Builders of gas panels, vacuum lines and cooling loops for instruments need a straight connector with a joint for a screwed gland at one end and a joint for plain tube at the other. Valves and filters must lift out sideways for service, between pipes that hardly move. The tube joint is made on site with a tube cutter, a deburring tool and two spanners. It cannot be welded there. The seal must not fall out of an opened line, whichever way the connector points, and a fitter must be able to replace it.

The line carries nitrogen, argon, dry air or water. Its parts must stay clean and free of rust indoors.

These neighbours are fixed:

- **Gland side:** a gland with a polished face, flat out to 19.4 mm diameter, and a female nut threaded 7/8-14 UNF that reaches 13 mm beyond the gland face.
- **Tube side:** stainless tube to ASTM A269, 12.7 ± 0.13 mm outside, 1.24 mm wall, 200 HV at most.

| Need | Target or limit |
|---|---|
| Yearly volume | 10,000 |
| Cost ex works | 15 euros at most |
| Overall length before tightening | 52 mm at most |
| Mass, since thin tube carries it | 110 g at most |
| Axial parting to lift a neighbour out | 1 mm at most |
| Water flow | 12 l/min at no more than 3 m/s |
| Working pressure, room temperature | 200 bar |
| Burst pressure | 600 bar at least |
| Vacuum | 1e-6 mbar |
| Helium leak, one-minute spray test | 1e-8 std cm³/s at most |
| Temperature | -20 to 204 °C |

The designer's answer:

**What the line asks of a small fitting**

1. **Pressure loads.** The face seal can see pressure out to its groove wall, which I set at 17.3 mm diameter. That is 235 mm² × 20 MPa = 4.7 kN pushing the gland away. The tube sees 127 mm² × 20 MPa = 2.5 kN, and 7.6 kN at the burst pressure.

2. **Tightening is the larger load.** Gripping a stainless tube means deforming metal. I estimate 12 kN of thrust in the tube nut, still to be tested. The tube end is checked against that in point 16.

3. **Bore.** 12 l/min at 3 m/s needs 9.2 mm. I take 10.2 mm, which matches the tube's own bore, so there is no step to speak of. The speed is 200 cm³/s ÷ 0.817 cm² = 2.45 m/s.

**One body between two joints**

4. **A single body carries both ends.** Two stock adapters joined by a 1/2 in pipe thread would save tooling. That thread needs about 13 mm of engagement, which takes the length to about 59 mm against a limit of 52. It also adds a leak path.

5. **Hexagon.** A 7/8 in hexagon is no wider than the face seal thread, so its flats would not stand clear. The next stock size, 15/16 in (23.8 mm), does. It starts 14.5 mm behind the seal face, clear of the female nut's 13 mm reach, and is 9.5 mm long. Each extra millimetre adds about 3.3 g, so 5 mm more would break the mass limit.

6. **Material.** Body, nut and front ferrule are 316 stainless. Brass is cheaper to cut, but its zinc can evaporate in hot vacuum.

**A ring that stays put when the line is opened**

7. **Face seal, not a spigot.** A spigot seal must be drawn out along the axis by its full depth. Here only the free ring stands proud, by about 0.6 mm. A crushed metal gasket leaks less, but needs a new gasket at every opening.

8. **Ring size.** It must fit between the bore and the edge of the gland. In 2.62 mm cord, AS568-111 (10.77 mm inside) does so. One size smaller, 9.19 mm inside, would need about 22% stretch to sit round the same lip. One size larger leaves about 0.15 mm of metal land outside the groove, where this one leaves 0.95 mm.

9. **Squeeze.** The groove is 1.98 mm deep. The stretched cord is about 2.58 mm thick, so it is squeezed 23% when the gland meets the land. Metal contact sets the squeeze, not the fitter. The ring fills 83% of the groove, and an estimated 96% with the thickest cord at 204 °C.

10. **Retention.** The inner lip is 11.5 mm across at its edge and undercut to 11.1 mm. The ring stretches 7% to pass it and sits at 4%. Undercutting the outer wall as well would take metal from the wall that carries the pressure.

11. **Rubber.** FKM is rated from -20 to 204 °C. Nitrile does not last at 204 °C, and silicone lets too much gas through.

**Sealing and gripping the tube are two jobs**

12. **Two ferrules.** Flaring needs another tool. A single ferrule has to be soft enough to seal and hard enough to bite. I split the work: a soft front ferrule seals and a hard back ferrule grips.

13. **Front ferrule.** Its outside tapers at 14° to the axis and the body's seat at 20°, so the nose touches first. On nominal tube the nose closes its 0.15 mm of diametral play in 0.2 mm of travel. After 1.0 mm the flank meets the mouth of the seat and the ferrule wedges.

14. **Back ferrule.** The tube may reach 200 HV. 17-4PH aged to 38 HRC is about 370 HV. Its nose runs into a 45° recess in the front ferrule, which turns it into the tube.

15. **Pull-up.** The nut thread is 3/4-20 UNEF. One and a quarter turns give 1.59 mm: 1.0 mm to wedge the front ferrule and 0.6 mm to drive in the back one. The lead angle is 1.27 ÷ (π × 18.15), or 1.3°, so friction holds the setting.

16. **Strength at 12 kN.** In the body the thrust runs from the seat to the thread around it. The thinnest section is the seat's mouth: 17.2 mm outside and 15.3 mm inside, 48 mm², so up to 250 MPa. The wedge also stretches the seat: with friction at 0.15, 12 kN ÷ (2π × tan 28.5°) gives 3.5 kN of hoop force on about 5.6 mm², or 630 MPa. That is past yield if the seat carries it alone, so its wall must be thickened, or a lower thrust proven, before release. The nut's thinnest wall, at its inner relief, has 135 mm², so 89 MPa in tension. Its end wall is 2.7 mm thick at the 16.5 mm counterbore: 140 mm², so about 86 MPa in shear. The bar yields at 450 MPa or more.

**Making 10,000 a year for 15 euros**

17. **Body and nut** are sawn from cold-drawn hexagon bar and turned at both ends. The flats stay as drawn, so nothing is milled. Forging would need dies and the same turning afterwards. The process asks for stock hexagons, thread reliefs and room for a hooked grooving tool. Bore, land and ring groove share one chucking. The groove floor is finished to Ra 0.4 µm with a circular lay.

18. **Ferrules** are turned complete on round bar and parted off. Ageing hardens the back ferrule with so little size change that grinding is left out. That is the main reason for choosing 17-4PH.

19. **Finishes.** The body is electropolished. Nut and ferrules are passivated. Only the inside of the nut is silver plated, where stainless would gall on stainless.

20. **Bought:** one AS568-111 O-ring, FKM, 70 Shore A.

**Order of assembly**

1. Clean all metal pieces and stand the body with its tube end up.
2. Drop in the front ferrule, taper first.
3. Lay the back ferrule on it, nose first.
4. Run the nut on until it is finger-tight. About 4.3 turns of thread are engaged.
5. Lubricate the ring lightly and press it over the lip.
6. Inspect, cap and bag.

On site the tube goes in 22.9 mm, to the shoulder of the socket, and the nut is turned 1¼ turns.

**Check against the brief**

| Target | Verdict |
|---|---|
| 10,000 a year | Not shown: bar turning throughout, with no dies, suits it, but machine hours are to be worked out |
| 15 euros | Not costed. Served by stock hexagons, no milling or grinding, silver only inside, and a stock ring; turning, finishing and assembly are still to be priced |
| Length, 52 mm | Met: 46.4 mm including the free ring |
| Mass, 110 g | Met: 96 g |
| Parting, 1 mm | Met: about 0.6 mm |
| Flow speed, 3 m/s | Met: 2.45 m/s |
| 200 bar working | To be tested. The ring groove's outer wall carries 20 × 8.65 × 1.98 = 343 N on about 2.5 mm², or 137 MPa |
| 600 bar burst | To be tested. The same wall reaches about 410 MPa against a yield of 450, too close to pass with bending at its foot left out; that must be calculated first. The tube grip is unproven |
| 1e-6 mbar | To be tested |
| Helium leak | To be tested. Helium seeps through FKM, so a long exposure will read higher than the one-minute test |
| -20 to 204 °C | The ring's full rating, with no margin; the whole joint is to be tested at both ends |
| Fixed neighbours | Female nut: met, with 1.5 mm to spare. Tube: the 12.85 mm bores pass the largest, 12.83 mm, at nominal size; with only 0.02 mm to spare, finished bores are to be gauged |

**Weak spots**

- No pull-out force is proven. This stays open until the grip has held the 7.6 kN of point 1. The split of the last 0.6 mm between biting and lifting the front ferrule's tail is an estimate.
- The seat's mouth is only 0.95 mm thick at its edge, where the front ferrule wedges. A larger tube thread and nut would make room for more metal. Its swelling must be measured after pull-up.
- The tube nut has no hard stop. The gap to the body's hexagon goes from 4.3 to 2.7 mm and must be gauged.
- The ring's lip is 0.45 mm thick below its edge, so a used ring must come out with a plastic pick.
- 17-4PH resists corrosion less well than 316. It sits outside the seals and, passivated, stays free of rust in ordinary indoor air.

design.py (build123d, millimetres) builds the pieces and their assembly, and ends with product, the parts list, where each made piece names the folder of its shop programs. Its other words: bodies: what moves as one, the first standing still; joins: how the copies of a body hold; joints: a tree, each at 0 in the pose drawn; after: joints that move first; lifted: off the floor for this move; stops: copies that meet at the end of a range; order: each copy with the way it comes from, and how far; show: about six seconds of the product at work; comes_out: pulls right out; part_of: the larger machine; yearly: how many are made in a year; spec: the ratings, loads, sizes and flows of such a product; lead: screwed in along its way.

FILE: design.py
"""Straight connector, 1/2 in O-ring face seal to 1/2 in twin-ferrule tube end, nut finger-tight."""
from math import ceil, copysign, cos, radians, tan

from build123d import *


INCH = 25.4
STEEL, STEEL_YIELD = "stainless steel 316", 450  # cold-drawn bar to ASTM A479, and the least yield in MPa for the pull-up
GRIP_STEEL, GRIP_HRC = "stainless steel 17-4PH", 38

# Body, face seal end: z = 0 on the seal face
BORE_D = 10.2
LAND_D = 19.4  # metal stop for the mating gland
SEAL_THREAD_D, SEAL_PITCH = 7 / 8 * INCH, INCH / 14  # ASME B1.1 7/8-14 UNF
SEAL_ROOT_D, SEAL_ROOT_W, THREAD_ANGLE = 19.9, 0.3, 60  # pitch diameter 20.95, class 2A
SEAL_HELIX_START, SEAL_THREAD_END = -1.3, 11.6
SEAL_NECK_D, NECK_R = 19.4, 0.6
RING_ID, RING_CORD = 10.77, 2.62  # AS568-111, FKM 70 Shore A
RING_FITTED_ID = 11.2  # stretched 4% under the lip, and 7% to pass over it
LIP_D, GROOVE_OD = 11.5, 17.3  # the squeezed ring spreads to within 0.1 of the outer wall
GROOVE_ID, LIP_ANGLE = 11.1, 24  # half dovetail: the undercut lip keeps the ring captive and on the floor
GROOVE_DEPTH = 1.98  # at metal contact the ring is squeezed 23% and fills 83% of the groove
GROOVE_EDGE = 0.1
SEAL_RA = 0.4  # micrometres on the groove's floor, with a circular lay

# Body, hexagon
HEX_AF = 15 / 16 * INCH
HEX_START, HEX_END = 14.5, 24.0
HEX_FACE_D, HEX_ANGLE = 23.4, 75

# Body, tube end
TUBE_D = INCH / 2  # takes 1/2 in tube to ASTM A269
TUBE_FIT_D = TUBE_D + 0.15  # socket and ferrule bores take tube up to 0.13 oversize
TUBE_THREAD_D, TUBE_PITCH = 3 / 4 * INCH, INCH / 20  # ASME B1.1 3/4-20 UNEF
TUBE_ROOT_D, TUBE_ROOT_W = 17.4, 0.2  # pitch diameter 18.15, class 2A
TUBE_HELIX_START = 25.7
TUBE_NECK_D, TUBE_NECK_L = 17.2, 2.0  # thread relief
BODY_L = 35.6
SOCKET_DEPTH = 12.7  # the tube stops 22.9 from the nut's rear
CONE_D, CONE_ANGLE = 15.3, 20  # closes the front ferrule's nose, and wedges it after 1.0 of the 1.6 pull-up

# Front ferrule: z = 0 at its nose
FERRULE_D = 16.0  # both ferrules
FRONT_L = 7.0
FRONT_NOSE_D, FRONT_ANGLE = 13.7, 14  # shallower than the seat, so the nose closes first
RECESS_D, RECESS_ANGLE = 15.0, 45  # cams the back ferrule into the tube

# Back ferrule: z = 0 at its nose
BACK_L = 3.8
BACK_NOSE_D, BACK_ANGLE = 13.5, 40  # in the last 0.6 of the pull-up it bites and lifts the front ferrule's tail
BARREL_D, BARREL_END, BARREL_R = 14.5, 2.2, 0.5  # the barrel hinges inward
HEEL_D, DRIVE_ANGLE = 13.8, 75  # drive faces of back ferrule and nut
ENTRY_D, ENTRY_ANGLE = 13.5, 30  # leads the tube into a ferrule that lies slack in the nut

# Nut: z = 0 at its mouth
NUT_AF, NUT_L = 7 / 8 * INCH, 17.5
NUT_FACE_D, NUT_ANGLE = 21.2, 60
NUT_MOUTH_D = 19.5
COLLAR_D, COLLAR_START, COLLAR_EDGE = 21.9, 14.9, 0.3
NUT_MINOR_D, NUT_ROOT_D, NUT_THREAD_L = 17.8, 19.1, 9.0  # pitch diameter 18.35, class 2B with room for the silver
NUT_RELIEF_D, NUT_RELIEF_END = 19.3, 11.5
COUNTERBORE_D = 16.5  # limits the ferrules' swelling
NUT_BORE_D, NUT_BORE_EDGE = TUBE_FIT_D + 0.1, 0.2
NUT_GAP = 4.3  # to the body's hexagon; pulling up by 1 1/4 turns takes 1.6 of it
NUT_TURNED = -4  # against the body's flats


def cone_length(d1, d2, angle):
    """Length of a cone between two diameters; the angle is to the axis."""
    return abs(d2 - d1) / 2 / tan(radians(angle))


HEX_AC, NUT_AC = HEX_AF / cos(radians(30)), NUT_AF / cos(radians(30))
TUBE_CHAMFER = cone_length(TUBE_NECK_D, TUBE_THREAD_D, 45)

# Finger-tight stack, from the seal face: each nose touches its cone, and the nut the back ferrule
RING_AT = GROOVE_DEPTH - RING_CORD / 2
FRONT_AT = BODY_L - cone_length(CONE_D, FRONT_NOSE_D, CONE_ANGLE)
BACK_AT = FRONT_AT + FRONT_L - cone_length(RECESS_D, BACK_NOSE_D, RECESS_ANGLE)
NUT_AT = HEX_END + NUT_GAP
NUT_DRIVE_Z = BACK_AT + BACK_L + cone_length(HEEL_D, NUT_BORE_D, DRIVE_ANGLE) - NUT_AT
LENGTH = NUT_AT + NUT_L

# The nut's thread groove runs half a turn from the body's
NUT_HELIX_START = (TUBE_HELIX_START - NUT_AT + TUBE_PITCH * (180 + NUT_TURNED) / 360) % TUBE_PITCH - TUBE_PITCH

# Turned outlines as (diameter, z)
SEAL_END = [
    (LAND_D, 0),
    (SEAL_THREAD_D, cone_length(LAND_D, SEAL_THREAD_D, 45)),
    (SEAL_THREAD_D, SEAL_THREAD_END - cone_length(SEAL_NECK_D, SEAL_THREAD_D, 45)),
    (SEAL_NECK_D, SEAL_THREAD_END),
    (SEAL_NECK_D, HEX_START),
]
LIP = [
    (LIP_D - 2 * GROOVE_EDGE, 0),
    (LIP_D, GROOVE_EDGE),
    (GROOVE_ID, GROOVE_EDGE + cone_length(LIP_D, GROOVE_ID, LIP_ANGLE)),
    (GROOVE_ID, GROOVE_DEPTH),
]
GROOVE_WALL = [
    (GROOVE_OD + 2 * GROOVE_EDGE, 0),
    (GROOVE_OD, GROOVE_EDGE),
    (GROOVE_OD, GROOVE_DEPTH),
]
TUBE_END = [
    (TUBE_NECK_D, BODY_L),
    (TUBE_THREAD_D, BODY_L - TUBE_CHAMFER),
    (TUBE_THREAD_D, HEX_END + TUBE_NECK_L + TUBE_CHAMFER),
    (TUBE_NECK_D, HEX_END + TUBE_NECK_L),
    (TUBE_NECK_D, HEX_END),
]
SOCKET = [
    (CONE_D, BODY_L),
    (TUBE_FIT_D, BODY_L - cone_length(CONE_D, TUBE_FIT_D, CONE_ANGLE)),
    (TUBE_FIT_D, BODY_L - SOCKET_DEPTH),
]
FRONT_OUTSIDE = [
    (FRONT_NOSE_D, 0),
    (FERRULE_D, cone_length(FRONT_NOSE_D, FERRULE_D, FRONT_ANGLE)),
    (FERRULE_D, FRONT_L),
]
RECESS = [
    (RECESS_D, FRONT_L),
    (TUBE_FIT_D, FRONT_L - cone_length(RECESS_D, TUBE_FIT_D, RECESS_ANGLE)),
]
BACK_OUTSIDE = [
    (BACK_NOSE_D, 0),
    (BARREL_D, cone_length(BACK_NOSE_D, BARREL_D, BACK_ANGLE)),
    (BARREL_D, BARREL_END),
    (FERRULE_D, BARREL_END),
    (FERRULE_D, BACK_L - cone_length(HEEL_D, FERRULE_D, DRIVE_ANGLE)),
    (HEEL_D, BACK_L),
]
ENTRY = [
    (ENTRY_D, BACK_L),
    (TUBE_FIT_D, BACK_L - cone_length(ENTRY_D, TUBE_FIT_D, ENTRY_ANGLE)),
]
NUT_THREAD = [
    (NUT_MOUTH_D, 0),
    (NUT_MINOR_D, cone_length(NUT_MOUTH_D, NUT_MINOR_D, 45)),
    (NUT_MINOR_D, NUT_THREAD_L),
    (NUT_RELIEF_D, NUT_THREAD_L),
    (NUT_RELIEF_D, NUT_RELIEF_END),
]
FERRULE_ROOM = [
    (COUNTERBORE_D, NUT_RELIEF_END),
    (COUNTERBORE_D, NUT_DRIVE_Z - cone_length(NUT_BORE_D, COUNTERBORE_D, DRIVE_ANGLE)),
    (NUT_BORE_D, NUT_DRIVE_Z),
    (NUT_BORE_D, NUT_L),
]


def half_section(outline):
    """The sketch between a turned outline and the axis."""
    with BuildSketch(Plane.XZ) as half:
        with BuildLine():
            Polyline((0, outline[0][1]), *[(d / 2, z) for d, z in outline], (0, outline[-1][1]), close=True)
        make_face()
    return half.sketch


def corner_cones(front_d, front_z, rear_d, rear_z, across_corners, angle):
    """The outline that chamfers a hexagon's corners at both ends."""
    d = ceil(across_corners)
    return [(front_d, front_z), (d, front_z + cone_length(front_d, d, angle)),
            (d, rear_z - cone_length(rear_d, d, angle)), (rear_d, rear_z)]


def rim(part, d, z):
    """The circular edge of that diameter at that height."""
    circles = part.edges().filter_by(GeomType.CIRCLE)
    return circles.filter_by(lambda e: abs(2 * e.radius - d) + abs(e.arc_center.Z - z) < 0.001)


def thread_groove(crest_d, root_d, root_w, pitch, start, end):
    """The turns of a right-hand thread's groove, open just past the crests."""
    root, top = root_d / 2, crest_d / 2 + copysign(0.05, crest_d - root_d)
    width = root_w + 2 * abs(top - root) * tan(radians(THREAD_ANGLE / 2))
    with BuildPart() as turn:
        with BuildLine():
            Helix(pitch, pitch, root)
        with BuildSketch(Plane.XZ):
            Polygon((root, -root_w / 2), (top, -width / 2), (top, width / 2), (root, root_w / 2), align=None)
        sweep(is_frenet=True)
    return [Pos(0, 0, start + n * pitch) * turn.part for n in range(ceil((end - start) / pitch))]


def make_body():
    with BuildPart() as body:
        with BuildSketch(Plane.XY.offset(HEX_START)):
            RegularPolygon(HEX_AC / 2, 6)
        extrude(amount=HEX_END - HEX_START)
        cones = corner_cones(HEX_FACE_D, HEX_START, HEX_FACE_D, HEX_END, HEX_AC, HEX_ANGLE)
        revolve(half_section(cones), Axis.Z, mode=Mode.INTERSECT)
        # Threaded ends
        revolve(half_section(SEAL_END), Axis.Z)
        revolve(half_section(TUBE_END), Axis.Z)
        fillet(rim(body, SEAL_NECK_D, HEX_START) + rim(body, TUBE_NECK_D, HEX_END), NECK_R)
        # Ring groove and its lip
        revolve(half_section(GROOVE_WALL), Axis.Z, mode=Mode.SUBTRACT)
        revolve(half_section(LIP), Axis.Z)
        # Passage
        Hole(BORE_D / 2)
        revolve(half_section(SOCKET), Axis.Z, mode=Mode.SUBTRACT)
        # Threads
        for turn in thread_groove(SEAL_THREAD_D, SEAL_ROOT_D, SEAL_ROOT_W, SEAL_PITCH, SEAL_HELIX_START, SEAL_THREAD_END):
            add(turn, mode=Mode.SUBTRACT)
        for turn in thread_groove(TUBE_THREAD_D, TUBE_ROOT_D, TUBE_ROOT_W, TUBE_PITCH, TUBE_HELIX_START, BODY_L):
            add(turn, mode=Mode.SUBTRACT)
    return body.part


def make_front_ferrule():
    with BuildPart() as ferrule:
        revolve(half_section(FRONT_OUTSIDE), Axis.Z)
        Hole(TUBE_FIT_D / 2)
        revolve(half_section(RECESS), Axis.Z, mode=Mode.SUBTRACT)
    return ferrule.part


def make_back_ferrule():
    with BuildPart() as ferrule:
        revolve(half_section(BACK_OUTSIDE), Axis.Z)
        Hole(TUBE_FIT_D / 2)
        revolve(half_section(ENTRY), Axis.Z, mode=Mode.SUBTRACT)
        fillet(rim(ferrule, BARREL_D, BARREL_END), BARREL_R)
    return ferrule.part


def make_nut():
    with BuildPart() as nut:
        with BuildSketch():
            RegularPolygon(NUT_AC / 2, 6)
        extrude(amount=NUT_L)
        cones = corner_cones(NUT_FACE_D, 0, COLLAR_D, COLLAR_START, NUT_AC, NUT_ANGLE)
        revolve(half_section([*cones, (COLLAR_D, NUT_L)]), Axis.Z, mode=Mode.INTERSECT)
        revolve(half_section(NUT_THREAD + FERRULE_ROOM), Axis.Z, mode=Mode.SUBTRACT)
        chamfer(rim(nut, COLLAR_D, NUT_L), COLLAR_EDGE)
        chamfer(rim(nut, NUT_BORE_D, NUT_L), NUT_BORE_EDGE)
        for turn in thread_groove(NUT_MINOR_D, NUT_ROOT_D, TUBE_ROOT_W, TUBE_PITCH, NUT_HELIX_START, NUT_THREAD_L + TUBE_PITCH / 2):
            add(turn, mode=Mode.SUBTRACT)
    return nut.part


def make_o_ring():
    with BuildPart() as ring:
        Torus((RING_FITTED_ID + RING_CORD) / 2, RING_CORD / 2)  # the stretched cord really thins to 2.58
    return ring.part


def on_axis(x):
    return (x, 0, HEX_AF / 2)


if __name__ == "__main__":
    assembly = Compound(children=[
        Location(on_axis(0), (0, 90, 90)) * make_body(),  # Body-1
        Location(on_axis(RING_AT), (0, 90, 0)) * make_o_ring(),  # O-ring-1
        Location(on_axis(FRONT_AT), (0, 90, 0)) * make_front_ferrule(),  # Front ferrule-1
        Location(on_axis(BACK_AT), (0, 90, 0)) * make_back_ferrule(),  # Back ferrule-1
        Location(on_axis(NUT_AT), (0, 90, 90 + NUT_TURNED)) * make_nut(),  # Nut-1
    ])

NUT_OFF, BACK_OUT, FRONT_OUT = 18 * 360, 6, 3
TO_TUBE, TO_GLAND = [1, 0, 0], [-1, 0, 0]
WETTED = ["Body-1", "O-ring-1", "Front ferrule-1"]

product = {
    "name": "O-ring face seal to tube connector, 1/2 in",
    "yearly": 10000,
    "part_of": "gas line",  # which brings the tube, and the gland and female nut that squeeze the ring
    "pieces": {
        "Body": {"folder": "body", "material": STEEL, "finish": "stainless steel", "threads": [
            {"male": True, "d": SEAL_THREAD_D, "pitch": SEAL_PITCH, "from": [0, 0, 0], "to": [0, 0, SEAL_THREAD_END]},
            {"male": True, "d": TUBE_THREAD_D, "pitch": TUBE_PITCH, "from": [0, 0, BODY_L], "to": [0, 0, HEX_END + TUBE_NECK_L]}]},
        "Nut": {"folder": "nut", "material": STEEL, "finish": "stainless steel", "inside": "silver", "threads": [
            {"male": False, "d": TUBE_THREAD_D, "pitch": TUBE_PITCH, "from": [0, 0, 0], "to": [0, 0, NUT_THREAD_L]}]},
        "Front ferrule": {"folder": "front_ferrule", "material": STEEL, "finish": "stainless steel"},
        "Back ferrule": {"folder": "back_ferrule", "material": GRIP_STEEL, "finish": "stainless steel"},
        "O-ring": {"bought": f"ORING {RING_ID}x{RING_CORD}", "material": "rubber FKM", "finish": "black rubber"},
    },
    "bodies": {"body": ["Body-1", "O-ring-1"], "nut": ["Nut-1"],
               "back ferrule": ["Back ferrule-1"], "front ferrule": ["Front ferrule-1"]},
    "joins": [["O-ring-1", "Body-1", "snap"]],  # stretched over the lip into its undercut, and picked out for service
    "joints": [
        {"name": "nut", "type": "screw", "on": "body", "moves": "nut", "at": on_axis(NUT_AT), "axis": TO_TUBE,
         "pitch": TUBE_PITCH, "range": [0, NUT_OFF], "comes_out": True, "lifted": True},
        # With the nut off the ferrules are loose rings without a guide, picked off along the axis
        {"name": "back ferrule", "type": "slide", "on": "body", "moves": "back ferrule", "at": on_axis(BACK_AT), "axis": TO_TUBE,
         "range": [0, BACK_OUT], "after": {"nut": NUT_OFF}, "comes_out": True, "lifted": True},
        {"name": "front ferrule", "type": "slide", "on": "body", "moves": "front ferrule", "at": on_axis(FRONT_AT), "axis": TO_TUBE,
         "range": [0, FRONT_OUT], "after": {"nut": NUT_OFF, "back ferrule": BACK_OUT}, "comes_out": True, "lifted": True},
    ],
    "stops": [  # finger-tight contacts, which give way under a spanner; there is no hard stop
        {"joint": "nut", "at": 0, "between": ["Nut-1", "Back ferrule-1"]},
        {"joint": "back ferrule", "at": 0, "between": ["Back ferrule-1", "Front ferrule-1"]},
        {"joint": "front ferrule", "at": 0, "between": ["Front ferrule-1", "Body-1"]},
    ],
    "order": [
        {"put": ["Body-1"]},
        {"put": ["Front ferrule-1"], "from": TO_TUBE, "travel": 10},
        {"put": ["Back ferrule-1"], "from": TO_TUBE, "travel": 10},
        {"put": ["Nut-1"], "from": TO_TUBE, "travel": 20, "lead": TUBE_PITCH, "at": on_axis(NUT_AT)},  # screwed on finger-tight
        {"put": ["O-ring-1"], "from": TO_GLAND, "travel": 10},
    ],
    "show": [
        {"move": {"nut": NUT_OFF}, "seconds": 2},
        {"move": {"back ferrule": BACK_OUT, "front ferrule": FRONT_OUT}, "seconds": 0.8},
        {"move": {"front ferrule": 0}, "seconds": 0.5},
        {"move": {"back ferrule": 0}, "seconds": 0.5},
        {"move": {"nut": 360}, "seconds": 1.7},
        {"move": {"nut": 0}, "seconds": 1},
    ],
    "spec": {
        "mates": [["Body-1", "O-ring face seal 1/2, 7/8-14 UNF", on_axis(0), TO_GLAND],
                  ["Body-1", "twin-ferrule socket for 1/2 in tube", on_axis(BODY_L), TO_TUBE]],
        "wetted": WETTED, "vacuum": WETTED, "meets": ["N2", "Ar", "dry air", "water"],
        "bar": 200, "mbar": 1e-6, "range_c": [-20, 204],
        "grams": 96, "size": [LENGTH + RING_CORD - GROOVE_DEPTH, HEX_AC, HEX_AF],
        "loads": [{"in": "Body-1", "bar": 200}],
        "flows": [{"of": "nitrogen", "bar": 200, "in": on_axis(1), "out": on_axis(LENGTH - 1), "bore": BORE_D}],
    },
}
